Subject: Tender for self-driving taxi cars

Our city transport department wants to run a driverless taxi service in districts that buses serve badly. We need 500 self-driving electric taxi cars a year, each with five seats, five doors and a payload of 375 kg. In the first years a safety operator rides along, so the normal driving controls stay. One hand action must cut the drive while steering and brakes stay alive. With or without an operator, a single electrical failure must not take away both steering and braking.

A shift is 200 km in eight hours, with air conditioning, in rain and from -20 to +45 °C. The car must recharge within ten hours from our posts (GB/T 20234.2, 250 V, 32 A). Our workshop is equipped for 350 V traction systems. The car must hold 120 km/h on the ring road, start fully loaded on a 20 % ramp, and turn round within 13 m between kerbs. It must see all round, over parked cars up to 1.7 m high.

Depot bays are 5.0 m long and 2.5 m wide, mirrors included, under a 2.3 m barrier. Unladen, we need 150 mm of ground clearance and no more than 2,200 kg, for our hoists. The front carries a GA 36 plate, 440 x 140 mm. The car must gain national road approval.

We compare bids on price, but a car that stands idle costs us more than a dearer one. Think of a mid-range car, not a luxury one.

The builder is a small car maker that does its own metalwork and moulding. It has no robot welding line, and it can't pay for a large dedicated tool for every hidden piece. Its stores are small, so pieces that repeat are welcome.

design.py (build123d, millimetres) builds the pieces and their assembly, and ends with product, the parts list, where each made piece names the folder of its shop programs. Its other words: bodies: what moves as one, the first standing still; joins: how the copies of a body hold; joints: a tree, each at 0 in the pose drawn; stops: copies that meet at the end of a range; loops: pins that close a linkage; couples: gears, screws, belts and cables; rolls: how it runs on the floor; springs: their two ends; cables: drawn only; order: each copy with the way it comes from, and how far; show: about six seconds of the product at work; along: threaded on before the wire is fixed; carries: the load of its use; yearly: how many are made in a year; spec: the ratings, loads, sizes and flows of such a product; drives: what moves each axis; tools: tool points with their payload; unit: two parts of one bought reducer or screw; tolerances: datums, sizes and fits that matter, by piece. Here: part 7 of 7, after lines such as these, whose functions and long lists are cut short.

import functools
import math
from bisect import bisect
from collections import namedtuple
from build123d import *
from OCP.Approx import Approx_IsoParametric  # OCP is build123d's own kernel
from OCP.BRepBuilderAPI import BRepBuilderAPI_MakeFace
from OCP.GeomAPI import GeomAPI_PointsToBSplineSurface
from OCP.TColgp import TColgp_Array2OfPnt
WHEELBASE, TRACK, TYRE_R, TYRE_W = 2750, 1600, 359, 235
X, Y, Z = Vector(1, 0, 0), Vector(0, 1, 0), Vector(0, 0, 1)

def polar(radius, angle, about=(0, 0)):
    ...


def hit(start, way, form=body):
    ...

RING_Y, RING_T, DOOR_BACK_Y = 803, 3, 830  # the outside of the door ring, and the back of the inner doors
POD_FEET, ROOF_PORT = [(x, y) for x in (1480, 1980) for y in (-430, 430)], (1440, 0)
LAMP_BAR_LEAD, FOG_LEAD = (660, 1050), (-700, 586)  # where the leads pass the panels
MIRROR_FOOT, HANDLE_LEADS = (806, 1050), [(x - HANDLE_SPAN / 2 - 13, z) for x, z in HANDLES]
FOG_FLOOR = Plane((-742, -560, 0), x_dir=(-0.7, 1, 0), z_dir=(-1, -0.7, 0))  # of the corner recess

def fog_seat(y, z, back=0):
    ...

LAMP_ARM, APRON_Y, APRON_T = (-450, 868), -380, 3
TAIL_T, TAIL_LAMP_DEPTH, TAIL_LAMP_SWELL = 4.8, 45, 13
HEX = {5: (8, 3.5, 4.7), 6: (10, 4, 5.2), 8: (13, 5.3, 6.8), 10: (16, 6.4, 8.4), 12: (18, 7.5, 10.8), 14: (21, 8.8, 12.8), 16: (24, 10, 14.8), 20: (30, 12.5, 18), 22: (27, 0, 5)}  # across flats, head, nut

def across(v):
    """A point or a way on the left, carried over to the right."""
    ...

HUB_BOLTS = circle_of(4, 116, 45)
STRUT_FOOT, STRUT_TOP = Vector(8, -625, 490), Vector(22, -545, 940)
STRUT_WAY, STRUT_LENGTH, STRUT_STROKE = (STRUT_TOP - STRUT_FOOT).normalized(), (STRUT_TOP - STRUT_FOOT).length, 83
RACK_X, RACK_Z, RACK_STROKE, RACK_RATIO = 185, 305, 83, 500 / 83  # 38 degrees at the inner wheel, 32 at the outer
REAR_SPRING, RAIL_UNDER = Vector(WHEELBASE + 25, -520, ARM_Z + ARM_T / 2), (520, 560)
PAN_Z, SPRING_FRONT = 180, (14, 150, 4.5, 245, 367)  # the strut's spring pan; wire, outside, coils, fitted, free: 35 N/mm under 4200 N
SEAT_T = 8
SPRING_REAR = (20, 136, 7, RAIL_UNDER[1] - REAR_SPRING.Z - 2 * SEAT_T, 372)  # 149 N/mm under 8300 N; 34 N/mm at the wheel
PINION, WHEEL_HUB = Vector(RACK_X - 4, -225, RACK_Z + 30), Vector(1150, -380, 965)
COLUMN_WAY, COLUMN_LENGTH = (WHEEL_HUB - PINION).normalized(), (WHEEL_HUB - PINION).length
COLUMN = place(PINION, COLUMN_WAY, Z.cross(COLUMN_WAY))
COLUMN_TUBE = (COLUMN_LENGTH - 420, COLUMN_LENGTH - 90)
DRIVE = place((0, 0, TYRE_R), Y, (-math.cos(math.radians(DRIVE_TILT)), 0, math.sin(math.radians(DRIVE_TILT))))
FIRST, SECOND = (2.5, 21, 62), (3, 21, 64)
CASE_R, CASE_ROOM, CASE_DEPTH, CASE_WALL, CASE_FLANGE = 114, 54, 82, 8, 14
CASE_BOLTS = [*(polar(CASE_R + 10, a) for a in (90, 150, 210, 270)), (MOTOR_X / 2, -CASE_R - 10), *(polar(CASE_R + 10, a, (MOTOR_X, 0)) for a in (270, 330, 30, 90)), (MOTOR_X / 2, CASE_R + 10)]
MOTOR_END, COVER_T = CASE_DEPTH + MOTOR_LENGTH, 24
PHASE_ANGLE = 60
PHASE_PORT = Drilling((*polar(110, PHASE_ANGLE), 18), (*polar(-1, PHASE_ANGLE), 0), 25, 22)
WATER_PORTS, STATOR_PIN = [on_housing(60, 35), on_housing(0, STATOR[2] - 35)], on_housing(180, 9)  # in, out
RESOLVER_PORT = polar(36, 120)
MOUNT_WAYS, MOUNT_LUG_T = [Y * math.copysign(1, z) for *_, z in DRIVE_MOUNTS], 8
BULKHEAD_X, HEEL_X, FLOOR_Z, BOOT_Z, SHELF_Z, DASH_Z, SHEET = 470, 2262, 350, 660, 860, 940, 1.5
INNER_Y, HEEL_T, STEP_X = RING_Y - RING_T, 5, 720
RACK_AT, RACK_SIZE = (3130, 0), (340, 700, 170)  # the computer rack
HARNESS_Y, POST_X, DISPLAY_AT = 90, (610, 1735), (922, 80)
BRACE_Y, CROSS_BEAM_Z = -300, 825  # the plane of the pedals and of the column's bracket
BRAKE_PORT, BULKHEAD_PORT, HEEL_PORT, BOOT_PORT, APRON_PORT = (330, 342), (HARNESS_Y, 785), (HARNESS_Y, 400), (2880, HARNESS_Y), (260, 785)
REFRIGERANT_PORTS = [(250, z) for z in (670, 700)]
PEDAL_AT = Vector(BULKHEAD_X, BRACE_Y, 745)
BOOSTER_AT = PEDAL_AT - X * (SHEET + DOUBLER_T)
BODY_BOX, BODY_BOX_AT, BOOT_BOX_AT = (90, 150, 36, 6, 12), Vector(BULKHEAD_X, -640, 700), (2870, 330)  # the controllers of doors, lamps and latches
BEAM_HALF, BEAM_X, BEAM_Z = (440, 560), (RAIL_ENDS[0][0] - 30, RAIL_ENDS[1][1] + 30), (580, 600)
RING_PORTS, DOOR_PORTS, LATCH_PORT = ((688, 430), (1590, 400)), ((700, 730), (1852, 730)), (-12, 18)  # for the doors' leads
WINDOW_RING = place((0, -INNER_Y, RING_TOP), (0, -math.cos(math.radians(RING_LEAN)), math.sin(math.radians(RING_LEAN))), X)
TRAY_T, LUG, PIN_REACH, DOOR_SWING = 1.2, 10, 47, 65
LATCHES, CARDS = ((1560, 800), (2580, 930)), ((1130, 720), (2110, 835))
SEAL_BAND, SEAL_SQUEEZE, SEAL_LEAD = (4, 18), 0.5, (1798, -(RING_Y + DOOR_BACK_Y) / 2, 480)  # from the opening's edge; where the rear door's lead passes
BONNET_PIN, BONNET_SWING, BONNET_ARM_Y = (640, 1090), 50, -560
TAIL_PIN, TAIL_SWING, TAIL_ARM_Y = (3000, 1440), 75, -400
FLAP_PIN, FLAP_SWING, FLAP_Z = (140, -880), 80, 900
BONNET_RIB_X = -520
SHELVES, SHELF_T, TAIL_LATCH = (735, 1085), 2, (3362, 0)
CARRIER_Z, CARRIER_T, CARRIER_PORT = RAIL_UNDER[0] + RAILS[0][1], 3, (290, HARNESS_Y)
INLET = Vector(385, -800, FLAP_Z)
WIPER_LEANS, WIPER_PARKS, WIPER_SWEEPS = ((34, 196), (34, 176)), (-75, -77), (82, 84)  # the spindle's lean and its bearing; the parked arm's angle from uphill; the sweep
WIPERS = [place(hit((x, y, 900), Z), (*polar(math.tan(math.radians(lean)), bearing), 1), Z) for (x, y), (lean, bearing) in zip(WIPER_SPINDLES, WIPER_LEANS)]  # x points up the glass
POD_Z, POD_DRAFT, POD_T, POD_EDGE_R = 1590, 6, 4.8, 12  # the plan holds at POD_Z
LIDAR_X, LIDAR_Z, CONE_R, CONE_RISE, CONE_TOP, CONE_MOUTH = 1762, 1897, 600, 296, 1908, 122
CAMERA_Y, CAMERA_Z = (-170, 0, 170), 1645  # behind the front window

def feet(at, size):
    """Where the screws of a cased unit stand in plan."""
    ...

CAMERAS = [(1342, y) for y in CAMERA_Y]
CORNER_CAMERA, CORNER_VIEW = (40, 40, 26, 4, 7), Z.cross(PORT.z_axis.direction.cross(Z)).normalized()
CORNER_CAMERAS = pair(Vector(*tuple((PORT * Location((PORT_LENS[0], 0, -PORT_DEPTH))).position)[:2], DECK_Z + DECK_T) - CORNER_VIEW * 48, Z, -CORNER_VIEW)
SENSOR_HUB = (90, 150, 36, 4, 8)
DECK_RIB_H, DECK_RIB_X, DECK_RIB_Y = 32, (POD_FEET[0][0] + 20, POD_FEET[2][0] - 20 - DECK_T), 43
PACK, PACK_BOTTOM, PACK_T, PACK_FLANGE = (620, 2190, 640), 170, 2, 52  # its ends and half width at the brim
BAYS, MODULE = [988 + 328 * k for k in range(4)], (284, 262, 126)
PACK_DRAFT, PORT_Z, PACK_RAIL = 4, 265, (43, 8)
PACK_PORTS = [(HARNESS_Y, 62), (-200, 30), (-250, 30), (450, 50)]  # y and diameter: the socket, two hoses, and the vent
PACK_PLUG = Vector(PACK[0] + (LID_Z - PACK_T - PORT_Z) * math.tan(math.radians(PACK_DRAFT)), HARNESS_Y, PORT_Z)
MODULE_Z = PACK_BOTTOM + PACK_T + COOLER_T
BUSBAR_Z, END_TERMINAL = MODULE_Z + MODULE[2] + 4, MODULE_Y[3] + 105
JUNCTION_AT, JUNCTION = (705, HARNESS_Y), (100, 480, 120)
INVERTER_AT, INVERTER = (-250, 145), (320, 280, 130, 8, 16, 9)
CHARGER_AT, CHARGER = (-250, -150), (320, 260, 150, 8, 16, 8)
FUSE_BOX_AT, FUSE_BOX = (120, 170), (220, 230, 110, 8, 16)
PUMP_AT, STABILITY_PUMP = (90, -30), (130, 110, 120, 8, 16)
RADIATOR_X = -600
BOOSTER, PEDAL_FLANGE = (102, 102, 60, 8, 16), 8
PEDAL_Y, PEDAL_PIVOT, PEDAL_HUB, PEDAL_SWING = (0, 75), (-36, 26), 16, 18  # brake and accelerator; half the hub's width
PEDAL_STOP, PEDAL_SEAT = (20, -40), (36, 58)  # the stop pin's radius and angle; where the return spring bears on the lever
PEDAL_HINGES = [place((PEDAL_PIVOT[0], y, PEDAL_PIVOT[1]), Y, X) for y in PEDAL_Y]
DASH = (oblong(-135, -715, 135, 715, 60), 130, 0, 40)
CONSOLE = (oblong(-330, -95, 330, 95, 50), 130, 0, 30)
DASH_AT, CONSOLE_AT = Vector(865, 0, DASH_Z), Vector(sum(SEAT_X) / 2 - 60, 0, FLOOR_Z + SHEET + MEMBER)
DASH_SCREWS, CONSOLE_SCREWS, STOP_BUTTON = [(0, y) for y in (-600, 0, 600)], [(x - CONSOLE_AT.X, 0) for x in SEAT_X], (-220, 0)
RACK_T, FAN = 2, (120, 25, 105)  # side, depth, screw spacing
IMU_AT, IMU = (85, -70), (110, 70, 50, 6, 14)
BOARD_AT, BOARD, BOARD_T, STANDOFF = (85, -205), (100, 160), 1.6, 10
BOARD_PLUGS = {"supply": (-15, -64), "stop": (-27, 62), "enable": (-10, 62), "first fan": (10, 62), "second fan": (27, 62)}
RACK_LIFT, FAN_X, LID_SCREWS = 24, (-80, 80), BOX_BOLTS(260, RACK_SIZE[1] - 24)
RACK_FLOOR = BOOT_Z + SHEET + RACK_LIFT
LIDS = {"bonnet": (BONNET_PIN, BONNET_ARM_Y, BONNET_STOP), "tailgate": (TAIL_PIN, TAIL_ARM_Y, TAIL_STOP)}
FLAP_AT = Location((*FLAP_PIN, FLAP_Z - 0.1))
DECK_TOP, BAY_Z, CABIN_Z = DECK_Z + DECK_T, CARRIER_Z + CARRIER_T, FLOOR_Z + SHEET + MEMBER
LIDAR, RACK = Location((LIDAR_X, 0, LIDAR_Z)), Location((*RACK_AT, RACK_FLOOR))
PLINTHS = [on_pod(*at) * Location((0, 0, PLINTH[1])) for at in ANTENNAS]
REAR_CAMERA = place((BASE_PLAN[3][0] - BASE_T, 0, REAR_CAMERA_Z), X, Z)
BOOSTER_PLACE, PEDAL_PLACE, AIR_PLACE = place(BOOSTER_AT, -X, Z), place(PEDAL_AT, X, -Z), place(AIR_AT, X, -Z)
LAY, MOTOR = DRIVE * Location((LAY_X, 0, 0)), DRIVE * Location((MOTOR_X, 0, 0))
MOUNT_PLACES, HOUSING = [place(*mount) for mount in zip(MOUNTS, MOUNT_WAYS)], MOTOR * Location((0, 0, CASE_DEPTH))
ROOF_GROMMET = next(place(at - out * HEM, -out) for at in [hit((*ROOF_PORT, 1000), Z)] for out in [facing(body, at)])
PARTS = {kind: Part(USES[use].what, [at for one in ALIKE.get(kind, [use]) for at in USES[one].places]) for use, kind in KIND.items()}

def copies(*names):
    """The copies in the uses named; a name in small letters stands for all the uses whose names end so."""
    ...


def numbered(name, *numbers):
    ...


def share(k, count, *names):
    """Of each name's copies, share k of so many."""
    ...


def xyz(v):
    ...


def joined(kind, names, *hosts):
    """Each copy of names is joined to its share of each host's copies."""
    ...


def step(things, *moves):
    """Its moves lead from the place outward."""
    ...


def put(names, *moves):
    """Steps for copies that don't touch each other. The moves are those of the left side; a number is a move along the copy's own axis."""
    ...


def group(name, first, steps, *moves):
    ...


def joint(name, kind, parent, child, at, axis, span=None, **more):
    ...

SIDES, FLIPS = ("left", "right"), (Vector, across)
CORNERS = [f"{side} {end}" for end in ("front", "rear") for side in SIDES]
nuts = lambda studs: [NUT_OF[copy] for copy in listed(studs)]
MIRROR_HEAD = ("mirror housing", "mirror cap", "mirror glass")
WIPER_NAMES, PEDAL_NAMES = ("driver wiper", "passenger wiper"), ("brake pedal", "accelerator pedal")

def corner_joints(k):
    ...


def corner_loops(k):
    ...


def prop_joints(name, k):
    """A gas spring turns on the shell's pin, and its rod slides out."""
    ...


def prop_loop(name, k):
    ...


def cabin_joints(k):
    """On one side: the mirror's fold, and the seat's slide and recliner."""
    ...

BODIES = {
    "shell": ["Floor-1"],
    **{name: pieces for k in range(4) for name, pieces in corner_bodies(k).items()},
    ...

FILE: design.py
JOINTS = [
    joint("steering", "slide", "shell", "rack", (RACK_X, 0, RACK_Z), Y, [-RACK_STROKE, RACK_STROKE]),
    joint("steering wheel", "hinge", "shell", "steering wheel", PINION, COLUMN_WAY),
    *(joint(name, "hinge", "shell", name, at.position, -Y) for name, at in (("differential", DRIVE), ("layshaft", LAY), ("rotor", MOTOR))),
    *(one for k in range(4) for one in corner_joints(k)),
    joint("lidar", "hinge", "shell", "lidar head", LIDAR.position, Z),
    *cabin_joints(0), *cabin_joints(1),
    *(joint(name, "hinge", "shell", name, (PEDAL_PLACE * hinge).position, Y, [0, PEDAL_SWING], holds_by="hand") for name, hinge in zip(PEDAL_NAMES, PEDAL_HINGES)),
    *(joint(name, "hinge", "shell", name, at.position, -at.z_axis.direction, [0, sweep], **more) for name, at, sweep, more in zip(WIPER_NAMES, WIPERS, WIPER_SWEEPS, ({}, {"after": {WIPER_NAMES[0]: WIPER_SWEEPS[0]}}))),
    # The gas springs hold the lids open with 1.3 and 1.4 times their weight. Shut, the claws inside their latches hold them
    joint("bonnet", "hinge", "shell", "bonnet", (BONNET_PIN[0], 0, BONNET_PIN[1]), Y, [0, BONNET_SWING], holds_by=["Bonnet prop tube-1", "Bonnet prop rod-1"]),
    joint("tailgate", "hinge", "shell", "tailgate", (TAIL_PIN[0], 0, TAIL_PIN[1]), -Y, [0, TAIL_SWING], holds_by=["Tailgate prop tube-1", "Tailgate prop rod-1"]),
    *(one for name in LIDS for k in (0, 1) for one in prop_joints(name, k)),
    joint("charge flap", "hinge", "shell", "charge flap", FLAP_AT.position, -Z, [0, FLAP_SWING], holds_by="hand")]  # shut, its magnet holds it

# Seam sealer closes the panel seams, the roof's holes round the pod's feet, the scuttle's edge on the glass and the boot floor's on the bumper. The bonnet's seal is left out
JOINS = [
    *joined("weld", "Floor", "Sill", "Nut bar", "Seat member", "Dash member", "Hinge post", "Centre post", "bulkhead", "Heel board", "Seat pan", "Torque box", "Door ring"),
    *joined("weld", "Sill", "Nut bar"),
    *joined("weld", "Seat member", "Seat sleeve"),
    *joined("weld", "Cross car beam", "Hinge post"),
    *joined("weld", "Dash member", "bulkhead", "Door ring"),
    *joined("weld", "Front rail", "bulkhead", "Rail pad", "Carrier", "apron", "Front crash beam"),
    *joined("weld", "Rail pad", "Front post"), *joined("weld", "Front knee", numbered("Rail pad", 2, 4)),
    *joined("weld", "Pedal doubler", "Left bulkhead", "Left apron", ["Front rail-1"]),
    *joined("weld", "apron", "bulkhead", "Tower gusset", "Tower plate", "Tower post", "front wheelhouse"),
    *joined("weld", "Tower plate", "Tower gusset"),
    *joined("weld", "Tower pad", "Carrier", "Tower post"),
    *joined("weld", "bulkhead", "Front knee", "Door ring", "Bonnet bracket", numbered("Long trim post", 1, 3), numbered("Long trim post", 6, 7), "scuttle", "wiper bracket"),
    *joined("weld", "Column bracket", "Left bulkhead", "Cross car beam"),
    *joined("weld", numbered("Long trim post", 2, 4, 5), ["Left bulkhead-1", *copies("Seat member")]),
    *joined("weld", "Rear rail", "Heel board", "Rear knee", "Boot floor", "Wheelhouse wall", "Rear crash beam", "Upper spring seat", numbered("Body cleat", 1, 4)),
    *joined("weld", "Rear floor member", numbered("Floor pad", 1, 2), numbered("Floor pad", 3, 4), ["Rear rail-1"], ["Rear rail-2"], "Boot floor"),
    *joined("weld", "Floor pad", "Rear post"),
    *joined("weld", "Bench member", "Bench sleeve", "Rear rail", ["Rear floor member-1"], "Boot floor"),
    *joined("weld", "Heel board", "Sill", "Torque box", "Rear knee", "Boot floor", numbered("Body cleat", 2, 5)),
    *joined("weld", "Wheelhouse wall", "rear wheelhouse", "Damper post", numbered("Body cleat", 3, 6)),
    *joined("weld", "Seat pan", "Heel board", "Rear rail", ["Rear floor member-1"]),
    *joined("weld", "Bumper bracket, Grille bracket", "Front crash beam, Rear crash beam, Front crash beam"),
    *joined("weld", "Front bumper stay", "apron"), *joined("weld", "Rear bumper stay", "Rear crash beam"),
    *joined("weld", "Door ring", "Sill", "Hinge post", "Centre post", "scuttle", "rear wheelhouse", "Window ring", share(0, 2, "Post leaf"), share(1, 2, "Post leaf"), share(0, 2, "Striker"), share(1, 2, "Striker")),
    *joined("weld", "Striker eye", "Striker, Bonnet rib, Lower tailgate shelf"),
    *joined("weld", "Roof", "Window ring", "bow", "body side"),
    *joined("weld", "Window ring", "cant rail", "Centre pillar"),
    *joined("weld", "bow", ["Window ring-1"], ["Window ring-2"]),
    *joined("weld", "Pod foot", "First bow, Second bow"),
    *joined("weld", "Fourth bow", "Tailgate bracket"),
    *joined("weld", "Boot floor", "Damper post", "Tailgate prop lug"),
    *joined("weld", "apron", "Bonnet prop lug"),
    *joined("weld", "Flap bracket", ["Tower gusset-2"]),
    *joined("weld", "wheelhouse", "wing, body side"),
    *joined("press", "Stop pin", "Post leaf, Bonnet bracket, Tailgate bracket, Flap bracket"),
    *joined("press", "Harness grommet, Heel grommet, Carrier grommet, Apron grommet, Shelf grommet, Column seal, Socket grommet", "Right bulkhead, Boot floor, Heel board, Carrier, Left apron, Right bulkhead, Left bulkhead, Battery tub"),
    *(join for name, host in (("Pipe", "Heel board"), ("Ring", "Door ring, Door ring"), ("Door", "door inner"), ("Rack", "Rack lid"), ("Hose", "Battery tub")) for join in joined("press", f"{name} grommet", host)),
    *joined("snap", "Roof grommet", "Roof"),  # grommets that take several leads are filled with sealing tape
    *joined("glue", "Windscreen", "body side", "Cowl"),
    *joined("glue", "lamp housing", "lamp lens", "light guide", "projector", "indicator"),
    *joined("weld", "Front bumper", "Front lip", "fog bezel"),
    *joined("glue", "Grille back", "Grille", "grille blade"),
    *joined("weld", "Rear valance", "Rear bumper"),
    *joined("glue", "arch trim", "wing, body side"),
    *joined("glue", "tail lamp", "body side"),
    *joined("glue", "quarter glass", "body side"),
    *joined("glue", "door seal", "Door ring, Door ring", "Window ring, Window ring"),
    *joined("glue", "Tailgate seal", "Roof", "body side"),
    *joined("press", "wiper", "Wiper spindle"),  # a splined cone
    *joined("glue", "Sill trim", "Door ring"),
    *joined("weld", "door inner", "door skin", "door beam", "Door post", "Door leaf", "Short trim post"),
    *joined("weld", "Door post", "door beam"),
    *joined("weld", "window frame", "door skin"),
    *joined("glue", "window frame", "door glass", "window surround"),
    *joined("glue", "cladding", "door skin", "bright strip"),
    *joined("weld", "Bonnet", "Bonnet rib", "Bonnet arm"),
    *joined("glue", "Bonnet", "Ornament"),
    *joined("weld", "Tailgate", "tailgate shelf", "Tailgate spine", "Tailgate arm"),
    *joined("weld", "Tailgate spine", "tailgate shelf"),
    *joined("weld", "Upper tailgate shelf", "Tailgate arm"),
    *joined("glue", "Tailgate", "Rear screen", "Spoiler", "Lamp bar"),
    *joined("weld", "Flap arm", "Flap rib"),
    *joined("glue", "Charge flap", "Flap arm", "Flap rib"),
    *joined("weld", "Pod deck", "Deck rib", "Mast rib", "Base fascia", "Base side", "Base quarter"),
    *joined("weld", "Mast rib", ["Deck rib-1"], ["Deck rib-2"]),
    *joined("weld", "cover post", "Base side, Base quarter"),
    *joined("weld", "Base corner", "Base fascia", "Base side"),
    *joined("weld", "Base tail", "Base quarter"),
    *joined("weld", "Pod cover", "Camera port"),  # ultrasonic
    *joined("press", "Camera port", "Port glass"),
    *joined("snap", "Camera port", "Port glass"),
    *joined("press", "Cone seal", "Lidar body"),
    *joined("weld", "Battery tub", "Pack member", "Pack bracket"),
    *joined("weld", "Pack bracket", copies("Pack member")[:-1]),
    *joined("press", "Pack vent", "Battery tub"),
    *joined("glue", "Battery tub", "Battery shield", "Cooling plate", "Battery lid"),  # the lid lies on a bead of sealant that is cut for service
    *joined("glue", "Floor", "Floor mat"),
    *joined("press", "Column shaft", "Pinion", "Steering wheel"),  # splines, with a pinch bolt and a centre nut
    *(join for end in ("Front", "Rear") for k in (1, 2) for join in joined("weld", f"{end} cross member", [f"{end} side member-{k}"])),
    *joined("weld", "side member", "Pivot clevis", copies("Subframe sleeve")[:8]),
    *joined("weld", ["Front cross member-2"], copies("Subframe sleeve")[8:]),
    *joined("weld", "Rear side member", "Toe cleat"),
    *joined("weld", "mount lug", numbered("Front cross member", 2, 2, 1) + ["Front side member-2"], "Mount eye"),
    *joined("weld", "Arm eye", "Front arm, Rear arm"),
    *joined("weld", "Rear arm", "Lower spring seat", "Arm rib"),
    *joined("weld", "Arm rib", numbered("Arm eye", 5, 6, 7, 8)),
    *joined("press", "Arm eye", "Bush shell"),
    *joined("press", "Mount eye", "Mount shell"),
    *joined("snap", "Centre cap", "Wheel"),
    *joined("press", "Wheel", "Tyre", "Tyre valve"),  # 2.5 bar holds the beads on their seats
    *joined("press", "Right gear case", "Case dowel", "Motor dowel", "Rotor seal"),
    *joined("press", "Differential", "Diff bearing inner"),
    *joined("press", "Layshaft", "Lay wheel", "Lay bearing inner"),
    *joined("press", "Rotor shaft", "Rotor", "Shaft bearing inner", "Tail bearing inner"),
    *joined("glue", "Rotor shaft", "Resolver rotor"),
    *joined("press", "gear case", "Diff bearing outer", "Diff seal", "Lay bearing outer", "Shaft bearing outer"),
    *joined("press", "Motor housing", "Stator", "Stator pin", "Phase seal"),
    *joined("press", "Motor cover", "Resolver seal"),
    *joined("press", "Differential", "Inner joint"),  # splines with a snap ring
    *joined("press", "Outer joint", numbered("Hub flange", 1, 2))]  # splines


def door_steps(k):
    """One door, built from its inner outward, and hung."""
    mine, out = functools.partial(share, k, 4), FLIPS[k % 2](-Y * 300)
    ours = lambda *names: share(k % 2, 2, *names) * (k < 2)
    skin_ = [*put(mine("window frame"), Y * 300), *put(mine("door glass"), Y * 300), *put(mine("window surround", "cladding", "handle"), -Y * 300), *put(mine("bright strip"), -Y * 300), *put(mine("handle backing"), Y * 300), *put(mine("Handle screw"), 300)]
    if k < 2:
        skin_ += [step(ours("mirror base", *MIRROR_HEAD), out), step(ours("mirror backing"), -out), *put(ours("Mirror screw"), 300)]
    inner = [step(mine("Door post"), out), step(mine("door beam", "Door grommet"), out), *(step([leaf], -X * 300) for leaf in mine("Door leaf")), step(mine("Short trim post", "Door latch"), -out), *put(mine("Door latch screw"), 300),
             *group(f"{CORNERS[k]} door skin", mine("door skin"), skin_, out), step(mine("door card"), -out), *put(mine("Card screw"), 300)]
    check = [*put(mine("Check bracket", "Check barrel"), -15, -X * 150 - Y * 8, -Y * 200), *put(mine("Check bolt"), 80, -X * 150, -Y * 200), *put(mine("Lever bolt"), 40, -X * 150, -Y * 200)]
    return [*group(f"{CORNERS[k]} door", mine("door inner"), inner, out * 2), *(one for pin in numbered("Hinge pin", 2 * k + 1, 2 * k + 2) for one in put([pin], 35, -X * 150, -Y * 200)), *check]


def arm_steps(k):
    mine = functools.partial(share, k, 4)
    steps = [*put(mine("Arm eye"), Z * 100), *put(share(k % 2, 2, "Lower spring seat") * (k > 1), Z * 100), *put(share(k % 2, 2, "Arm rib") * (k > 1), -Z * 100), *(step(list(bush), X * s * 100) for s, *bush in zip((-1, 1), mine("Bush shell"), mine("Bush sleeve"))),
             step(mine("Lower joint", "Lower ball stud"), -Z * 100), *put(mine("joint bolt"), 100)]
    return [*group(f"{CORNERS[k]} arm", copies("Front arm", "Rear arm")[k:k + 1], steps, -Z * 500), *put(mine("Pivot bolt"), 90, -Z * 300), *put(mine("Pivot nut"), 20, -Z * 300)]


def link_step(side, link, *moves):
    return step(share(side, 2, f"{link} link", f"{link.capitalize()} inner stud", f"{link.capitalize()} outer stud"), *moves)


def prop_steps(lid, *moves):
    return [step(share(k, 2, f"{lid} prop tube", f"{lid} prop rod"), *map(FLIPS[k], moves)) for k in (0, 1)]


def sleeve_steps(k):
    """Into a subframe's side members, from both ends."""
    return [step(copies("Subframe sleeve")[4 * k + end:4 * k + 4:2], X * way * 100) for end, way in enumerate((-1, 1))]


def corner_steps(k):
    mine, out = functools.partial(share, k, 4), FLIPS[k % 2](-Y * 400)
    hub_bolts = [one for bolt, (x, _) in zip(mine("Hub bolt"), HUB_BOLTS) for one in put([bolt], 70, X * math.copysign(40, x))]
    return [step(mine("Hub carrier", "Hub flange"), out), *hub_bolts, *put(share(k, 2, "Hub nut"), 300), step(mine("disc"), out), step(mine("caliper"), X * (280 * (k // 2) - 140), out), *(one for bolt in mine("Caliper bolt") for one in put([bolt], 60, *([-X * 40], [X * 110, -Z * 500])[k // 2]))]


bearing = lambda name, k: [f"{name} bearing inner-{k}", f"{name} bearing outer-{k}"]
SHELL_STEPS = [
    {"put": ["Floor-1"]}, *put("Sill", -Z * 300), *put("Nut bar", -Z * 300), *put("Seat member, Dash member, Hinge post, Centre post", Z * 700), *put(numbered("Seat sleeve", 2, 3, 6, 7), -Y * 700), *put(numbered("Seat sleeve", 1, 4, 5, 8), -Y * 400),
    *group("cross beam", "Cross car beam", put("Column bracket", -Y * 500), Z * 300), *put("Left bulkhead", -X * 700), *put("Right bulkhead", -X * 700),
    *put("Front rail", -X * 300), *put("Rail pad", -Z * 400), *put("Front knee, Front post", -Z * 400), *put("Carrier", Z * 500), *put("apron", -Y * 600), *put("Pedal doubler", Z * 400),
    *put("Tower pad", Z * 400), *put("Tower post", Z * 400), *put("Tower gusset", -Z * 800), *put("Tower plate", -Z * 800), *put("Front crash beam", -X * 300),
    *put("Heel board", X * 300), *put("Torque box", Z * 400), *put("Rear rail", X * 300), *put("Rear knee, Rear floor member", -Z * 500),
    *group("bench member", "Bench member", [*put(numbered("Bench sleeve", 2, 3), -Y * 400), *put(numbered("Bench sleeve", 1, 4), -Y * 200)], Z * 400), *put("Seat pan", Z * 400), *put("Boot floor", Z * 400), *put("Wheelhouse wall", -Z * 700), *put("Damper post, Tailgate prop lug", Z * 300),
    *put("Body cleat", -Z * 600), *put("Floor pad", -Z * 500), *put("Rear post, Upper spring seat", -Z * 500), *put("Rear crash beam", X * 300), *put("Bumper bracket", 300), *put("Grille bracket", 300), *put("bumper stay", -Y * 400), *put("Door ring", -Y * 600),
    *put("wheelhouse", -Y * 600), *put("Post leaf, Striker", -Y * 300), *put(copies("Striker eye")[:4], -Y * 300), *put("Bonnet bracket, Bonnet prop lug, Long trim post, wiper bracket", Z * 1300), *put("Left scuttle", Z * 400), *put("Right scuttle", Z * 400), *put("Flap bracket", -Y * 500),
    *group("roof", "Roof", [*put("bow", -Z * 300), *put("Pod foot", Z * 200), *put("Tailgate bracket", -Z * 200), *put("Window ring", WINDOW_RING.y_axis.direction * -300), *put("cant rail", -100), *put("Centre pillar", -100)], Z * 400), *put("body side", (Z - Y * 2) * 250),
    *put(copies("Stop pin")[:8] + copies("Stop pin")[12:], 25, -Y * 300), *put("Harness grommet, Heel grommet, Pipe grommet, Carrier grommet, Apron grommet, Shelf grommet, Ring grommet, Roof grommet, Column seal", -30)]
CABIN_STEPS = [
    *put("Rear bench", Z * 5, -X * 1180, -Y * 1500), *put("Bench bolt, Belt bolt", 400), step(copies("Pedal box", "pedal", "Pedal spring"), X * 10, -Z * 60, X * 450, -Y * 900), *put("Brake booster", -X * 40, Z * 700), *put("Air unit", X * 450), *put("Pedal bolt, Bulkhead bolt", 60),
    *put(numbered("Floor mat", 1, 2), Z * 110, -Y * 900), *put(numbered("Floor mat", 3, 4), Z * 530, X * 150, -Y * 900),
    *group("console", "Console", put("Stop button, Button nut", 150), Z * 150, -X * 260, Z * 200, Y * 1100), *put("Dashboard", Z * 90, X * 100, Z * 45, X * 250, -Z * 100, -Y * 1700), *put(copies("Trim screw")[:3], 100), *put(copies("Trim screw")[3:], 100, -X * 150, -Y * 1100), *put("Display", Z * 100), *put("Display screw", 100),
    *(step(share(k, 2, "Seat rails", "Front seat", "Seat back"), Z * 10 - X * 385, FLIPS[k](-Y) * 900) for k in (0, 1)), *put("Seat bolt", 300),
    *group("computer rack", "Rack chassis", [
        *put("Rack mount", -Z * 100), *put(share(0, 2, "Rack mount bolt"), 100), *put("Fan", 60, Z * 300), *put("Fan screw", 100), *put("Computer, Backup battery, Inertial unit, Board spacer", Z * 300), *put("Unit bolt", 100),
        *put("Power board", Z * 300), *put("Board screw", 300), *put("Rack lid", Z * 300), *put("Lid screw", 100), *put("Rack grommet", -30)], X * 800), *put(share(1, 2, "Rack mount bolt"), 500),
    *put(copies("Body controller")[:2], X * 20, Y * 90, -Z * 80, X * 400), *put(["Body controller-3"], Z * 200, Y * 100, X * 800), *put("Controller bolt", 60), *put("Bonnet latch, Tailgate latch", Z * 200), *put("Lid latch bolt", 500),
    *put("Radar", 200), *put("Radar bolt", 80), *put("Inverter, Charger, Distribution box, Service battery, Stability pump, Cooling pack", Z * 700), *put("Bay bolt", 500),
    *put("Charge inlet, Flap catch", Z * 200), *put("Inlet bolt", 200), *put("Catch screw", 30),
    *(step(share(k, 2, "Wiper motor", "Wiper spindle"), at.z_axis.direction * 300) for k, at in enumerate(WIPERS)), *put("Wiper bolt", 300), *put("door seal", -Y * 300), *put("Tailgate seal", X * 400)]
BATTERY_STEPS = [
    *group("battery", "Battery tub", [
        *put("Pack member", Z * 300), *put("Pack bracket", Z * 300), *put("Battery shield", -Z * 100), *put("Socket grommet, Hose grommet, Pack vent", -30), *put("Junction box", X * 45, Z * 300), *put("Cooling plate", Z * 300), *put("Battery module", Z * 300), *put("Module bolt", 100),
        *put("busbar, Cable lug", Z * 100), *put("Terminal bolt", 100),
        *put("Battery lid", Z * 100)], -Z * 400), *put("Pack rail", -Z * 300), *put("Pack bolt", 300)]
GEARBOX_STEPS = [  # the halves meet on liquid gasket; the taper bearings' shim is left out
    *put("Case dowel", -Y * 100), step(["Diff seal-2", *copies("Motor dowel")], Y * 100), step(bearing("Shaft", 2), -Y * 200), step(["Lay bearing outer-2", "Diff bearing outer-2"], -Y * 200),
    *group("layshaft", "Layshaft", [*put("Lay wheel", Y * 200), step(["Lay bearing inner-2"], Y * 100)], -Y * 300), *put("Rotor shaft", -Y * 500), step(["Rotor seal-1"], Y * 300),
    *group("differential", "Differential", [*put("Final wheel", Y * 200), *put("Final wheel bolt", 100), step(["Diff bearing inner-2"], Y * 100)], -Y * 300),
    *(step(bearing(name, 1), -Y * 200) for name in ("Diff", "Lay", "Shaft")), *put("Left gear case", -Y * 200), *put("Case bolt, Oil plug, Breather", 150), *put(["Diff seal-1"], -Y * 100),
    step(["Rotor-1"], Y * 300), step(copies("Resolver rotor", "Resolver stator"), Y * 200), *group("motor case", "Motor housing", [step(["Stator-1"], Y * 300), *put("Stator pin, Hose barb, Phase seal", 60)], Y * 300),
    step(bearing("Tail", 1), Y * 100), step(["Motor cover-1"], Y * 100), *put("Resolver screw, Resolver seal", 100), *put("Motor stud", 300), *put("Motor nut", 100)]
FRONT_STEPS = [
    *put("Front cross member", Z * 200), *(step([sleeve], Y * 600) for sleeve in copies("Subframe sleeve")[8:]), *put(["Front side member-2"], -Y * 200), *sleeve_steps(0), *put(share(0, 2, "Pivot clevis"), -Y * 200), *put("mount lug", Z * 300),
    *put("Mount eye", Z * 100), *(step([shell, sleeve], way * 80) for shell, sleeve, way in zip(copies("Mount shell"), copies("Mount sleeve"), MOUNT_WAYS)),
    step(copies("Rack housing", "Rack bar", "Pinion", "tie rod", "Tie rod stud"), Z * 400), *put("Rack bolt", 200), *group("drive unit", "Right gear case", GEARBOX_STEPS, Z * 500), *put("Mount bolt", 80),
    *(step(share(k, 2, "Roll bar", "Bar clamp"), Z * 300) for k in (0, 1)), *(step(share(k, 2, "Drop link", "Drop lower stud", "Drop upper stud"), FLIPS[k](-Y) * 200) for k in (0, 1)), *put(nuts("Drop lower stud"), 30),
    *put("front knuckle", Z * 400), *put(nuts("Tie rod stud"), 30), *(one for k in (0, 1) for one in arm_steps(k)), *put(nuts(share(0, 2, "Lower ball stud")), 30),
    *(step(share(k, 2, "Strut tube", "Strut rod", "Strut mount", "Front spring"), Z * 300) for k in (0, 1)), *put("Strut nut", 30),
    *(step(share(k, 2, "Inner joint", "Joint cage", "Half shaft", "Outer joint"), FLIPS[k](-Y) * 1000) for k in (0, 1)), *corner_steps(0), *corner_steps(1)]
REAR_STEPS = [
    *(link_step(side, link, -Z * 700) for side in (0, 1) for link in ("camber", "trailing")), *(step(share(side, 2, "Damper tube", "Damper rod", "Damper upper stud", "Damper lower stud"), -Z * 800) for side in (0, 1)),
    *put(nuts("Camber inner stud"), 20, Y * 40), *put(nuts("Trailing inner stud"), 20, X * 40, -Y * 40, -Z * 600), *put(nuts("Damper upper stud"), 20, -Y * 100),  *put("rear knuckle", -Z * 600), *put(nuts("Camber outer stud, Trailing outer stud"), 20), link_step(0, "toe", -Z * 400), link_step(1, "toe", -Z * 400),
    *put(nuts("Toe outer stud"), 20, X * 40),
    *group("rear subframe", ["Rear side member-1"], [*put("Rear cross member", Z * 200), *put(["Rear side member-2"], -Y * 200), *sleeve_steps(1), *put(share(1, 2, "Pivot clevis") + copies("Toe cleat"), -Y * 200)], -Z * 400),
    *put(share(1, 2, "Subframe bolt"), 300), *put(nuts("Toe inner stud"), 200), *put("Rear spring", -Z * 600), *arm_steps(2), *arm_steps(3), *put(nuts(share(1, 2, "Lower ball stud")), 30, -X * 50, -Z * 400), *put(nuts("Damper lower stud"), 30),
    *corner_steps(2), *corner_steps(3)]
POD_STEPS = [
    *group("pod frame", "Pod deck", [*put("Deck rib", Z * 200), *put("Mast rib", Z * 200), *put("Base fascia, Base side", -Z * 200), *put("Base corner, Base quarter", -Z * 200), *put("Base tail", X * 200), *put("cover post", 100), *put("Front camera, Corner camera, Sensor hub, Lidar mast", Z * 200),
                                     *put("Rear camera", -100), *put("Camera screw, Rear camera screw, Mast screw", 200)], Z * 400),
    *put("Deck bolt", 400), *put("Lidar plate", Z * 200), *put("Plate screw", 200), step(copies("Lidar body", "Lidar head", "Lidar window"), Z * 200), *put("Lidar screw", 60),
    *group("pod cover", "Pod cover", [*put("Camera window, Antenna", 100), *put("Camera port", -100), *put("Port glass", 100), *put("Antenna screw, Window screw", 200)], Z * 600), *put("Cone seal", Z * 200), *put("Cover screw", 400)]

TRIM_STEPS = [
    *prop_steps("Tailgate", -Y * 30, X * 800), *put(share(2, 4, "Prop pin"), 35, X * 800),
    *group("tailgate", "Tailgate", [*put("tailgate shelf", -X * 400), *put("Tailgate spine", -X * 400), *put(["Striker eye-6"], -X * 400), *put("Tailgate arm", -X * 400), *put("Rear screen, Lamp bar", X * 300), *put("Spoiler", Z * 200)], X * 60, (X * 5 - Z) * 150),
    *(one for pin in ("Hinge pin", "Stop pin") for one in put(numbered(pin, 11, 12), 65, -Z * 130, -X * 800, -Y * 600)),
    *put(share(3, 4, "Prop pin"), 35, -X * 800),
    *(one for k in (2, 3, 0, 1) for one in door_steps(k)),
    *group("charge flap", "Flap arm", [*put("Flap rib", X * 100), *put("Charge flap", -Y * 200)], Z * 400), *put(["Hinge pin-13"], 300),
    *prop_steps("Bonnet", Z * 300), *put(share(0, 4, "Prop pin"), 35, Z * 300),
    *group("bonnet", "Bonnet", [*put("Bonnet rib", -Z * 200), *put(["Striker eye-5"], -Z * 200), *put("Bonnet arm", -Z * 300), *put("Ornament", Z * 100)], Z * 30, -X * 190, Z * 700), *(one for pin in ("Hinge pin", "Stop pin") for one in put(numbered(pin, 9, 10), 25, -X * 80, -Y * 500)),
    *put(share(1, 4, "Prop pin"), 35, -Z * 60, -Y * 400),
    *put("wing", -Y * 400), *put("Cowl", (Z * 2 + X * 3) * 30, Z * 600), *put("Windscreen", (Z * 2 - X) * 300), *put("wiper", 100), *put("Wiper nut", 100),
    *(step(share(k, 2, "lamp housing", "lamp lens", "light guide", "projector", "indicator"), FLIPS[k](-X - Y) * 400) for k in (0, 1)), *put("Lamp bolt", 40),
    *group("nose", "Front bumper", [*put("Front lip", X * 600), *put("Number plate, fog bezel", -X * 300), *put("Fog lamp", -X * 300), *put("Plinth screw, Fog lamp screw", 100)], -X * 700),
    *group("grille", "Grille back", put("Grille, grille blade", -X * 300), -X * 300), *put("Grille screw", 40, -Y * 100, -Z * 700),
    *group("tail", "Rear bumper", put("Rear valance", -X * 600), X * 700), *put(copies("Bumper screw")[:4], 40, -Z * 600), *put(copies("Bumper screw")[4:6], 40, Y * 150, -Z * 60, -X * 60, -Z * 700), *put(share(1, 2, "Bumper screw"), 80, -Z * 400),
    *put("arch trim, Sill trim, quarter glass, tail lamp", -Y * 200)]
WHEEL_STEPS = [one for k in range(4) for out in [FLIPS[k % 2](-Y * 400)] for one in (
    *group(f"{CORNERS[k]} wheel", share(k, 4, "Wheel"), [*put(share(k, 4, "Tyre valve"), -50), step(share(k, 4, "Tyre", "Centre cap"), out)], out), *put(share(k, 4, "Wheel bolt"), 200))]


def cable(d, finish, *points):
    """Through points on the shell, or (body, x, y, z); a Vector after a point is the way that it runs there."""
    stations = [[p[0] if isinstance(p[0], str) else "shell", Vector(p[-3:]), on_ if isinstance(on_, Vector) else None] for p, on_ in zip(points, [*points[1:], None]) if isinstance(p, tuple)]
    legs = [(b[1] - a[1]).normalized() for a, b in zip(stations, stations[1:])]
    ways = [a + b for a, b in zip([legs[0], *legs], [*legs, legs[-1]])]
    return {"d": d, "finish": finish, "through": [[body_, xyz(at), xyz((way or fair).normalized())] for (body_, at, way), fair in zip(stations, ways)]}


def brake_line(k):
    """Pipe and hose from the pump to a caliper, with the lead of the wheel's speed sensor. A front hose stands in a loop, which pays out at full lock."""
    s, knuckle_ = 2 * (k % 2) - 1, f"{CORNERS[k]} knuckle"
    y, z = s * BRAKE_PORT[0], BRAKE_PORT[1]
    start = [(PUMP_AT[0] + 65, -12 + 8 * k - 30, 690), X, (245, 20 + 12 * k, 690), (278 + 8 * k, HARNESS_Y - 16, 640), -Z]
    if k < 2:
        return cable(6, RUBBER, *start, (240, 60 * s + 40, 575), (120, 230 * s, 500), (-20, 400 * s, 490), (-80, 440 * s, 590), (-115, 510 * s, 585), (knuckle_, -140, 640 * s, 375), (knuckle_, -140, 713 * s, TYRE_R), Y * s)
    return cable(6, RUBBER, *start, (370, 190 * s, 430), (465, 270 * s, z), X, (1400, y, z), X, (2300, y, z), X, (2560, 345 * s, 430), (2800, 370 * s, 450), (2930, 480 * s, 430), (knuckle_, 2925, 630 * s, 370), (knuckle_, 2890, 713 * s, TYRE_R), Y * s)


def body_leads(k):
    """On one side: the feed of its controller, and the leads of doors and lamps."""
    flip, leads = FLIPS[k], []
    add_lead = lambda d, *points: leads.append(cable(d, RUBBER, *(flip(p) if isinstance(p, Vector) else (*p[:-3], *flip(p[-3:])) for p in points)))
    x, y, z = BODY_BOX_AT
    leads.append(cable(8, RUBBER, (215, 100 + 130 * k, 753), Z, *(tuple(flip(at)) for at in ((280, -290, 905), (350, -450, 860), (400, -600, 740), (x, y, z))), X))
    for rear, way in enumerate(([(550, -715, 520), (660, -725, 440)], [(560, -690, 500), (720, -730, 372), (900, -772, 360), X, (1480, -772, 360), X])):
        door, (ring_x, ring_z), (door_x, door_z), (latch_x, latch_z) = f"{CORNERS[k + 2 * rear]} door", RING_PORTS[rear], DOOR_PORTS[rear], map(sum, zip(LATCHES[rear], LATCH_PORT))
        gap, latch = -(RING_Y + DOOR_BACK_Y) / 2, lambda dz: ((door, latch_x, -DOOR_BACK_Y, latch_z + dz), -Y)
        slack = ([(ring_x + 4, gap, 480), Z], [(1640, gap, 405), X, SEAL_LEAD, X])[rear]
        add_lead(5, (x + 18, y - 50 + 20 * rear, z - BODY_BOX[0] / 2), -Z, *way, (ring_x, -INNER_Y - 1, ring_z), (X + Z * (1 - rear) * 1.5) * 0.5 - Y, *slack, (door, door_x - 4, gap, door_z - 50), Z, (door, door_x, -DOOR_BACK_Y, door_z), Z + X * 0.4 - Y,
                 (door, door_x + 90, -858, 790), X, (door, latch_x - 60, -866, latch_z - 8), X, latch(-4)[0], Y)
        for dz, (to_x, to_z) in [(4, HANDLE_LEADS[rear])] + [(0, MIRROR_FOOT)] * (1 - rear):
            end = hit((to_x, -500, to_z), -Y)
            add_lead(3, *latch(dz), (door, latch_x - 40, -858, latch_z + 30 + dz), (door, to_x + 25, -850, to_z - 45), (door, *end), -Y)
    fog, out = fog_seat(*FOG_LEAD), FOG_FLOOR.z_dir
    leads.append(cable(4, RUBBER, (20, 232 + 14 * k, 753), Z, (-90, 180 + 100 * k, 840), *(tuple(flip(at)) for at in ((-420, -330, 830), (-545, -390, 720), (-550, -540, 640), fog - out * 45, fog)), flip(out)))
    lamp = hit((3250, -500, 1050), -Y) + Y * TAIL_LAMP_DEPTH
    leads.append(cable(4, RUBBER, (BOOT_BOX_AT[0], BOOT_BOX_AT[1] - 40 + 80 * k, BOOT_Z + SHEET + BODY_BOX[2]), Z, *(tuple(flip(at)) for at in ((2905, -300 - 100 * k, 880), (2990, -540, 960), (3170, -640, 1030), (lamp.X, lamp.Y + 50, lamp.Z), lamp)), flip(-Y)))
    return leads


ORANGE, RUBBER, RED = "#e8710a plastic", "black rubber", "#c0281e plastic"
point = lambda frame, *at: tuple((frame * Location(at)).position)
HUB_Z, RACK_Z0, LUG_Z = DECK_TOP + 20, RACK_FLOOR + RACK_T, BUSBAR_Z + 7
over_rib = lambda y: ((ROOF_PORT[0] + 10, y, DECK_TOP + SENSOR_HUB[2]), Z, (DECK_RIB_X[0], y, DECK_TOP + 70), X)
plug = lambda name: point(RACK, BOARD_AT[0] + BOARD_PLUGS[name][0], BOARD_AT[1] + BOARD_PLUGS[name][1], RACK_T + STANDOFF + BOARD_T)

# Supply rails. Each cable is a loom that holds its poles or phases and its data pair, and ends in a keyed plug that is not drawn
# 350 V, 400 A: 16 modules in series, through the fuse and both contactors of the junction box, to the inverter (three phases and the resolver's lead to the motor),
#   and from its outlets, each fused 40 A, to the charger, the compressor and the heater. A relay charges its capacitor through a resistor before the second contactor closes.
# 12 V, 250 A: the charger's converter and the service battery, through the distribution box, to the steering gear (80 A), brake booster (50 A), stability pump (40 A, with the
#   wheel sensors and parking brakes), cooling pack, wipers, front lamps, bonnet latch and front radar, and by the trunk to the boot.
# 12 V, 30 A each: three body controllers, for door latches, handles, mirrors, pedals, column, display, tail lamps and tailgate latch.
# 12 V, 80 A, backed by the battery in the rack: computer, inertial unit, rear radar, and the sensor hub, which feeds the lidar, cameras and antennas.
# The power board feeds the fans. Its relay is held through both contacts of the stop button. It feeds the enable line, which runs in the trunk to the distribution box and on to the
#   inverter and the contactors; when it drops, the motor has no current, while steering and brakes stay fed. The lidar turns on.
# The shell is the 12 V return, and a braid earths the drive unit to it; the 350 V circuit floats, and the battery controller watches its insulation.
CABLES = [
    cable(22, ORANGE, (PACK[0] - 25, HARNESS_Y, PACK_PLUG.Z), -X, (470, 130, 290), (380, 150, 470), (200, 150, 585), (-70, 130, 562), -X, (-165, 120, BAY_Z), Z),
    cable(14, ORANGE, (BAYS[0] - 45, -END_TERMINAL, LUG_Z), -X, (810, -520, LUG_Z), (690, -350, 290), (690, JUNCTION_AT[1] - JUNCTION[1] / 2, 270), Y),
    cable(14, ORANGE, (BAYS[-1] - 45, -END_TERMINAL, LUG_Z), -X, (1780, -490, LUG_Z), -X, (920, -490, LUG_Z), -X, (740, -330, 300), (740, JUNCTION_AT[1] - JUNCTION[1] / 2, 270), Y),
    cable(20, ORANGE, *(point(HOUSING, *polar(r, PHASE_ANGLE), PHASE_PORT.at[2]) for r in (82, 125)), (-285, CASE_DEPTH + PHASE_PORT.at[2], BAY_Z), Z),
    cable(5, RUBBER, point(MOTOR, *RESOLVER_PORT, MOTOR_END - 4), Y, point(MOTOR, *RESOLVER_PORT, MOTOR_END + COVER_T), Y, point(MOTOR, *polar(58, 120), MOTOR_END + COVER_T + 17), point(MOTOR, *polar(122, 145), MOTOR_END + COVER_T + 4), (-120, 270, 505), (-150, 215, BAY_Z), Z),
    cable(12, ORANGE, (-165, 40, BAY_Z), -Z, (-165, -25, 590), (-165, -90, BAY_Z), Z),
    cable(14, ORANGE, (INLET.X, INLET.Y + 70, INLET.Z + 24), Y, (360, -620, 900), (270, -470, 800), (APRON_PORT[0], APRON_Y, APRON_PORT[1]), Y, (190, -301, 765), -X, (-120, -301, 760), -X, (-200, -335, 750), -X, (-260, -280, 745), Y),
    cable(10, ORANGE, (-410, 60, 730), -X, (-470, 80, 735), (RADIATOR_X + 42, 90, 740), -X),
    cable(10, ORANGE, (-90, 40, 700), X, (10, 40, 720), (230, 40, 790), (400, HARNESS_Y - 14, 785), (BULKHEAD_X + 10, HARNESS_Y - 14, 785), X, (530, 60, 740), -Z),
    cable(12, RED, (-90, -60, 775), X, (-40, -10, 790), (-38, 80, 750), (10, 130, 725), X),
    cable(12, RED, (165, -140, 851), Z, (165, -80, 900), (165, 60, 850), (165, 110, 753), -Z),
    cable(12, RUBBER, (-25, -140, 851), Z, (-25, -200, 895), (-25, -300, 860), (-25, APRON_Y, 830), -Y),
    cable(12, RUBBER, (230, 130, 700), X, (285, 108, 675), (295, 104, 630), -Z, (262, 110, 480), (RACK_X + 80, 115, RACK_Z + 70), -Z),
    cable(10, RUBBER, (200, 80, 753), Z, (235, 0, 830), (330, -200, 870), (400, BRACE_Y, BOOSTER_AT.Z + 65), -Z),
    cable(8, RUBBER, (60, 80, 753), Z, (55, 45, 800), (45, 10, 763), -Z),
    *(cable(5, RUBBER, (190, 150 + 50 * k, 753), Z, (300, 0 + 220 * k, 900), point(at, 0, 190, -98), point(at, 0, 125, -98), -at.y_axis.direction) for k, at in enumerate(WIPERS)),
    cable(8, RUBBER, (40, 200, 753), Z, (-60, 200, 820), (-440, 180, 810), (RADIATOR_X + 42, 170, 770), -X),
    *(cable(6, RUBBER, (30, 245 + 15 * s, 753), Z, (-80, 170 + 110 * s, 850), (-380, 290 * s, 900), (-440, 380 * s, 915), (-450, 430 * s, LAMP_ARM[1] + 12), -Z) for s in (-1, 1)),
    cable(5, RUBBER, (30, 170, 753), Z, (-80, 140, 830), (-600, 60, 830), (-740, 10, 720), (BEAM_X[0] - 44, 0, BEAM_Z[0] + 40), -Z),
    cable(18, RUBBER, (230, 180, 730), X, (400, HARNESS_Y + 10, 785), (BULKHEAD_X + 20, HARNESS_Y + 10, 785), X, (700, 100, 770), (850, 80, 600), (920, 55, 410), (1045, 50, 380), X, (1230, 50, 430), X, (1620, 50, 430), X, (1725, 50, 385), (2000, 50, 375),
          (HEEL_X, HARNESS_Y, 400), X, (2700, HARNESS_Y, 500), (2880, HARNESS_Y, BOOT_Z), Z, (2950, HARNESS_Y, RACK_FLOOR + 70), X, (2980, HARNESS_Y, RACK_FLOOR + 70), X),
    cable(6, RUBBER, (CONSOLE_AT.X + STOP_BUTTON[0], 0, CONSOLE_AT.Z + CONSOLE[1] - 48), -Z, (1200, -35, 435), (1260, -45, 425), X, (1630, -45, 422), X, (1715, -30, 380), (2000, -10, 365), (HEEL_X, HARNESS_Y - 17, 400), X, (2700, HARNESS_Y - 20, 500), (2880, HARNESS_Y - 17, BOOT_Z), Z,
          (2895, -10, 735), (2955, -60, RACK_FLOOR + 60), X, (3120, -60, 770), (3170, -120, 750), plug("stop"), -Z),
    cable(4, RUBBER, plug("enable"), Z, (3185, -105, 790), (3100, -30, 825), (3000, 60, 835), (2968, 76, 790), -Z, (2945, HARNESS_Y - 12, RACK_FLOOR + 72), -X),
    cable(12, RUBBER, (3020, -20, RACK_FLOOR + 80), -Y, (2965, -60, RACK_FLOOR + 76), -X, (2895, -130, 775), (2890, -280, 810), (2935, -430, 920), (2985, -490, 1200), (2880, -460, 1400), (2520, -280, 1485), (1990, -40, 1525), (1530, 0, 1490), tuple(ROOF_GROMMET.position), -ROOF_GROMMET.z_axis.direction, (*ROOF_PORT, DECK_TOP), Z),
    cable(10, RED, (3090, -90, 790), Y, (3090, -20, 790), Y),
    cable(5, RED, (3135, -260, 770), X, (3185, -265, 745), plug("supply"), -Z),
    cable(5, RUBBER, (3215, -70, RACK_Z0 + IMU[2]), Z, (3215, -50, 775), (3215, -20, 780), Y),
    *(cable(4, RUBBER, plug(fan), Z, (3228 + 16 * k, -110, 812), (3200 - 120 * k, 100, 832), (RACK_AT[0] + x, 300, 842), (RACK_AT[0] + x, 335, RACK_FLOOR + RACK_SIZE[2] / 2 + FAN[0] / 2), -Z) for k, (fan, x) in enumerate(zip(("first fan", "second fan"), FAN_X[::-1]))),
    cable(5, RUBBER, (2980, HARNESS_Y + 15, RACK_FLOOR + 66), -X, (2940, HARNESS_Y + 16, RACK_FLOOR + 62), (2880, HARNESS_Y + 18, BOOT_Z), -Z, (2950, 100, 540), (3400, 30, 515), (BEAM_X[1] + 44, 0, BEAM_Z[1] - 40), Z),
    *(cable(5, RUBBER, (ROOF_PORT[0] - 45, y * 0.3, HUB_Z), -X, (x + 25, y, HUB_Z), -X) for x, y in CAMERAS if not y),
    *(cable(5, RUBBER, (ROOF_PORT[0] - 25, s * 75, HUB_Z), Y * s, (CAMERAS[0][0] + 25, s * CAMERA_Y[2], HUB_Z), -X) for s in (-1, 1)),
    *(cable(5, RUBBER, (ROOF_PORT[0], s * 75, HUB_Z), Y * s, (ROOF_PORT[0], s * 400, HUB_Z), point(at, CORNER_CAMERA[0] / 2, 0, 13), -at.x_axis.direction) for s, at in zip((-1, 1), CORNER_CAMERAS)),
    cable(4, RUBBER, *over_rib(0), (1660, 0, HUB_Z), X, (LIDAR_X - 14, 0, HUB_Z), X, (LIDAR_X, 0, HUB_Z + 14), Z, (LIDAR_X, 0, LIDAR_Z)),
    *(cable(5, RUBBER, *over_rib(s * 60), (DECK_RIB_X[1], s * 100, DECK_TOP + 42), (2100, s * 220, 1636), (2340, s * 400, 1600), point(at, -40, 0, -POD_T), Z, point(at, -40, 0, 0), Z) for s, at in zip((-1, 1), PLINTHS)),
    cable(5, RUBBER, *over_rib(32), (DECK_RIB_X[1], 32, DECK_TOP + 42), (2100, 20, 1638), (2600, 0, 1600), point(REAR_CAMERA, 0, 0, -26), X),
    cable(8, RUBBER, (2980, HARNESS_Y, RACK_FLOOR + 84), -X, (2950, HARNESS_Y, RACK_FLOOR + 84), -X, (2900, 150, RACK_FLOOR + 60), (BOOT_BOX_AT[0], BOOT_BOX_AT[1] - BODY_BOX[1] / 2, BOOT_Z + 20), Y),
    cable(4, RUBBER, (BOOT_BOX_AT[0], BOOT_BOX_AT[1] + BODY_BOX[1] / 2, BOOT_Z + 20), Y, (2950, 440, BOOT_Z + 8), (3280, 420, BOOT_Z + 8), (TAIL_LATCH[0] - 10, 200, BOOT_Z + 12), (TAIL_LATCH[0], 40, BOOT_Z + 25), -Y),
    cable(4, RUBBER, (*BOOT_BOX_AT, BOOT_Z + SHEET + BODY_BOX[2]), Z, (2935, 450, 920), (2985, 490, 1200), (2990, 460, 1380), ("tailgate", 3150, 460, 1375), ("tailgate", 3235, 590, 1260), ("tailgate", 3320, 670, 1130),
          ("tailgate", *hit((3000, *LAMP_BAR_LEAD), X) - X * 45), X, ("tailgate", *hit((3000, *LAMP_BAR_LEAD), X)), X),
    cable(4, RUBBER, (50, 140, 753), Z, (-70, 110, 835), (-440, 60, 850), (BONNET_RIB_X + 16, 0, 860), -X),
    cable(5, RUBBER, tuple(BODY_BOX_AT + (18, BODY_BOX[1] / 2, 0)), Y, tuple(PEDAL_AT + (30, -22, 25)), Y),
    cable(5, RUBBER, tuple(BODY_BOX_AT + (BODY_BOX[2], 40, 0)), X, (720, -520, 740), point(COLUMN, 0, 25, COLUMN_TUBE[0] + 30), -COLUMN.y_axis.direction),
    cable(5, RUBBER, tuple(across(BODY_BOX_AT + (BODY_BOX[2], 40, 0))), X, (820, 400, 790), (*DISPLAY_AT, DASH_Z - 20), Z, (*DISPLAY_AT, DASH_Z + DASH[1]), Z),
    cable(5, RUBBER, (FUSE_BOX_AT[0] - FUSE_BOX[0] / 2, 200, 700), -X, (INVERTER_AT[0] + INVERTER[0] / 2, 200, 700), -X),
    cable(5, RUBBER, (230, 90, 680), X, (274, 98, 640), -Z, (330, 70, 470), (480, 60, 290), (PACK[0] - 25, HARNESS_Y - 18, PORT_Z), X),
    cable(8, "copper", point(DRIVE, *CASE_BOLTS[-1], -CASE_FLANGE - HEX[8][1]), -Y, (-95, -70, 560), (*feet(CHARGER_AT, CHARGER)[-1], CARRIER_Z - HEX[8][1]), Z),
    *body_leads(0), *body_leads(1)]

# Coolant: from the pump on the radiator through charger, inverter and the stator's jacket, and back; a second loop runs from the chiller through the battery's four plates, side by side.
# Refrigerant: to the air unit and back. Brake fluid: two circuits from the master cylinder to the stability pump, and from there to each caliper.
RADIATOR_BACK, MANIFOLD_Y, MANIFOLD_Z = RADIATOR_X + 42, 596, MODULE_Z + 18
BARBS = [((frame * Location((0, 0, 38))).position, frame.z_axis.direction) for at in WATER_PORTS for frame in [HOUSING * at]]
HOSES = [
    cable(20, RUBBER, (RADIATOR_BACK, -200, 740), X, (CHARGER_AT[0] - CHARGER[0] / 2, -200, 720), X),
    cable(20, RUBBER, (-330, CHARGER_AT[1] + CHARGER[1] / 2, 700), (-330, INVERTER_AT[1] - INVERTER[1] / 2, 700)),
    cable(20, RUBBER, (-287, BARBS[0][0].Y, BAY_Z), -Z, tuple(BARBS[0][0]), -BARBS[0][1]),
    cable(20, RUBBER, tuple(BARBS[1][0]), BARBS[1][1], (RADIATOR_BACK, 215, 465), -X),
    *(cable(20, RUBBER, (RADIATOR_BACK, y + 15, 640 + y), X, (-200, y + 45, 450), X, (180, y + 65, 450), X, (430, y + 40, 300), (PACK_PLUG.X - 10, y, PORT_Z), X, (PACK_PLUG.X + 10, y, PORT_Z), X, *inside, (BAYS[0] - 30, s * MANIFOLD_Y, MANIFOLD_Z), X)
      for s, y, inside in ((1, PACK_PORTS[1][0], [(730, -195, 225), (778, -110, 200), Y, (768, 535, 200), Y, (838, 606, 200), X]), (-1, PACK_PORTS[2][0], [(740, -350, 220), (763, -535, 200), (838, -606, 200), X]))),
    *(cable(20, RUBBER, (a + 30, s * MANIFOLD_Y, MANIFOLD_Z), (b - 30, s * MANIFOLD_Y, MANIFOLD_Z)) for s in (-1, 1) for a, b in zip(BAYS, BAYS[1:])),
    *(cable(12, "aluminium", (RADIATOR_BACK, 230, z + 30), X, (-440, 302, z), X, (250, 302, z), X, (400, y, z), X, (BULKHEAD_X, y, z), X) for y, z in REFRIGERANT_PORTS),
    *(cable(6, "steel", (x, BRACE_Y + 25, BOOSTER_AT.Z), Y, (x - 15, -130, 735), (205, y, 725), -X, (PUMP_AT[0] + STABILITY_PUMP[0] / 2, y, 725), -X) for x, y in ((290, -74), (320, -60))),
    *map(brake_line, range(4))]

MOTOR_TORQUE, MOTOR_RPM, REDUCTION = 340, 12000, FIRST[2] * SECOND[2] / (FIRST[1] * SECOND[1])
AXLE_TORQUE = 0.96 * MOTOR_TORQUE * REDUCTION  # the differential shares it between the half shafts

product = {
    "name": "Apollo robotaxi on an electric SUV",
    "yearly": 500,
    "pieces": {name: part.what if "bought" in part.what else {"folder": name.lower().replace(" ", "_"), **part.what} for name, part in PARTS.items()},
    "bodies": BODIES,
    "joins": JOINS,
    "joints": JOINTS,
    "loops": [loop for k in range(4) for loop in corner_loops(k)] + [prop_loop(name, k) for name in LIDS for k in (0, 1)],
    "stops": [
        *({"joint": one["name"], "at": at, "between": one["holds_by"]} for k in (0, 1) for one in cabin_joints(k) for at in one["range"]),
        *({"joint": name, "at": at, "between": ["Pedal box-1", *BODIES[name]]} for name in PEDAL_NAMES for at in (0, PEDAL_SWING)),
        *({"joint": f"{name} door", "at": at, "between": between} for k, name in enumerate(CORNERS) for at, between in ((0, share(k, 4, "Door latch", "Striker")), (DOOR_SWING, [f"Door leaf-{2 * k + 1}", f"Stop pin-{2 * k + 1}"]))),
        {"joint": "bonnet", "at": 0, "between": ["Bonnet rib-1", "Bonnet latch-1"]}, {"joint": "bonnet", "at": BONNET_SWING, "between": ["Bonnet arm-1", "Stop pin-9"]},
        {"joint": "tailgate", "at": 0, "between": ["Lower tailgate shelf-1", "Tailgate latch-1"]}, {"joint": "tailgate", "at": TAIL_SWING, "between": ["Tailgate arm-1", "Stop pin-11"]},
        {"joint": "charge flap", "at": 0, "between": ["Flap arm-1", "Flap catch-1"]}, {"joint": "charge flap", "at": FLAP_SWING, "between": ["Flap arm-1", "Stop pin-13"]}],
    "couples": [
        {"follows": "layshaft", "drive": "differential", "ratio": -SECOND[2] / SECOND[1], "between": ["Layshaft-1", "Final wheel-1"]},
        {"follows": "rotor", "drive": "layshaft", "ratio": -FIRST[2] / FIRST[1], "between": ["Rotor shaft-1", "Lay wheel-1"]},
        {"follows": "steering wheel", "drive": "steering", "ratio": RACK_RATIO, "between": ["Pinion-1", "Rack bar-1"], "unit": True}],
    "springs": [spring for k, (side, flip) in enumerate(zip(SIDES, FLIPS)) for spring in (
        {"copy": f"Front spring-{k + 1}", "from": [f"{side} front knuckle", xyz(flip(STRUT_FOOT + STRUT_WAY * PAN_Z))], "to": [f"{side} strut rod", xyz(flip(STRUT_FOOT + STRUT_WAY * (PAN_Z + SPRING_FRONT[3])))]},
        {"copy": f"Rear spring-{k + 1}", "from": [f"{side} rear arm", xyz(flip(REAR_SPRING + Z * SEAT_T))], "to": ["shell", xyz(flip(REAR_SPRING + Z * (SEAT_T + SPRING_REAR[3])))]},
        {"copy": f"Pedal spring-{k + 1}", **{end: [on_, xyz(point(PEDAL_PLACE, PEDAL_SEAT[0], PEDAL_Y[k], z))] for end, on_, z in (("from", "shell", PEDAL_FLANGE), ("to", PEDAL_NAMES[k], PEDAL_SEAT[1]))}})],
    "cables": CABLES + HOSES,
    "rolls": {"along": [-1, 0, 0], "wheels": [[f"{name} wheel", f"Tyre-{k + 1}"] for k, name in enumerate(CORNERS)]},
    "drives": [
        {"joint": "differential", "by": ["Stator-1", "Rotor-1"], "rated": round(0.45 * AXLE_TORQUE), "peak": round(AXLE_TORQUE), "speed": round(6 * MOTOR_RPM / REDUCTION)},
        {"joint": "steering", "by": ["Rack housing-1", "Rack bar-1"], "rated": 9000, "peak": 12000, "speed": 75},
        {"joint": "lidar", "by": ["Lidar body-1", "Lidar head-1"], "rated": 0.05, "peak": 0.1, "speed": 7200},
        *({"joint": name, "by": share(k, 2, "Wiper motor", "Wiper spindle"), "rated": 8, "peak": 30, "speed": 180} for k, name in enumerate(WIPER_NAMES))],
    "tools": [{"on": "Rear bench-1", "at": [2250, 0, 660], "payload_kg": 375}],
    "carries": [{"on": ["Rear bench-1"], "newtons": 2200}, {"on": copies("Front seat"), "newtons": 1500}],
    "order": [
        *SHELL_STEPS, *CABIN_STEPS, *BATTERY_STEPS, *group("front axle", ["Front side member-1"], FRONT_STEPS, -Z * 900), *put(share(0, 2, "Subframe bolt") + copies("Tower bolt"), 300), *put("Clamp bolt", 100),
        step(copies("Column tube", "Column shaft"), COLUMN_WAY * 450, X * 140, Z * 70, -Y * 1000), *put("Column bolt", 100), *put("Steering wheel", 120), *REAR_STEPS, *TRIM_STEPS, *POD_STEPS, *WHEEL_STEPS],
    "show": [
        {"move": {"roll": 1500, "differential": 240, "lidar": 720}, "seconds": 2},
        {"move": {"steering": 60, "left front suspension": 1.5, "right front suspension": 1.5, **dict(zip(WIPER_NAMES, WIPER_SWEEPS)), "lidar": 1080}, "seconds": 1},
        {"move": {"steering": 0, "left front suspension": 0, "right front suspension": 0, **dict.fromkeys(WIPER_NAMES, 0), "left rear door": DOOR_SWING, "left front door": DOOR_SWING, "tailgate": TAIL_SWING, "lidar": 1620}, "seconds": 1.5},
        {"move": {"left rear door": 0, "left front door": 0, "tailgate": 0, "lidar": 2160}, "seconds": 1.5}],
    "tolerances": {"together": [["Left gear case", "Right gear case"], ["Right gear case", "Motor housing"]]},  # their dowel holes are reamed with the halves bolted up
    "spec": {"size": [4490, None, 2010], "grams": 1920000, "volts": 350},
}
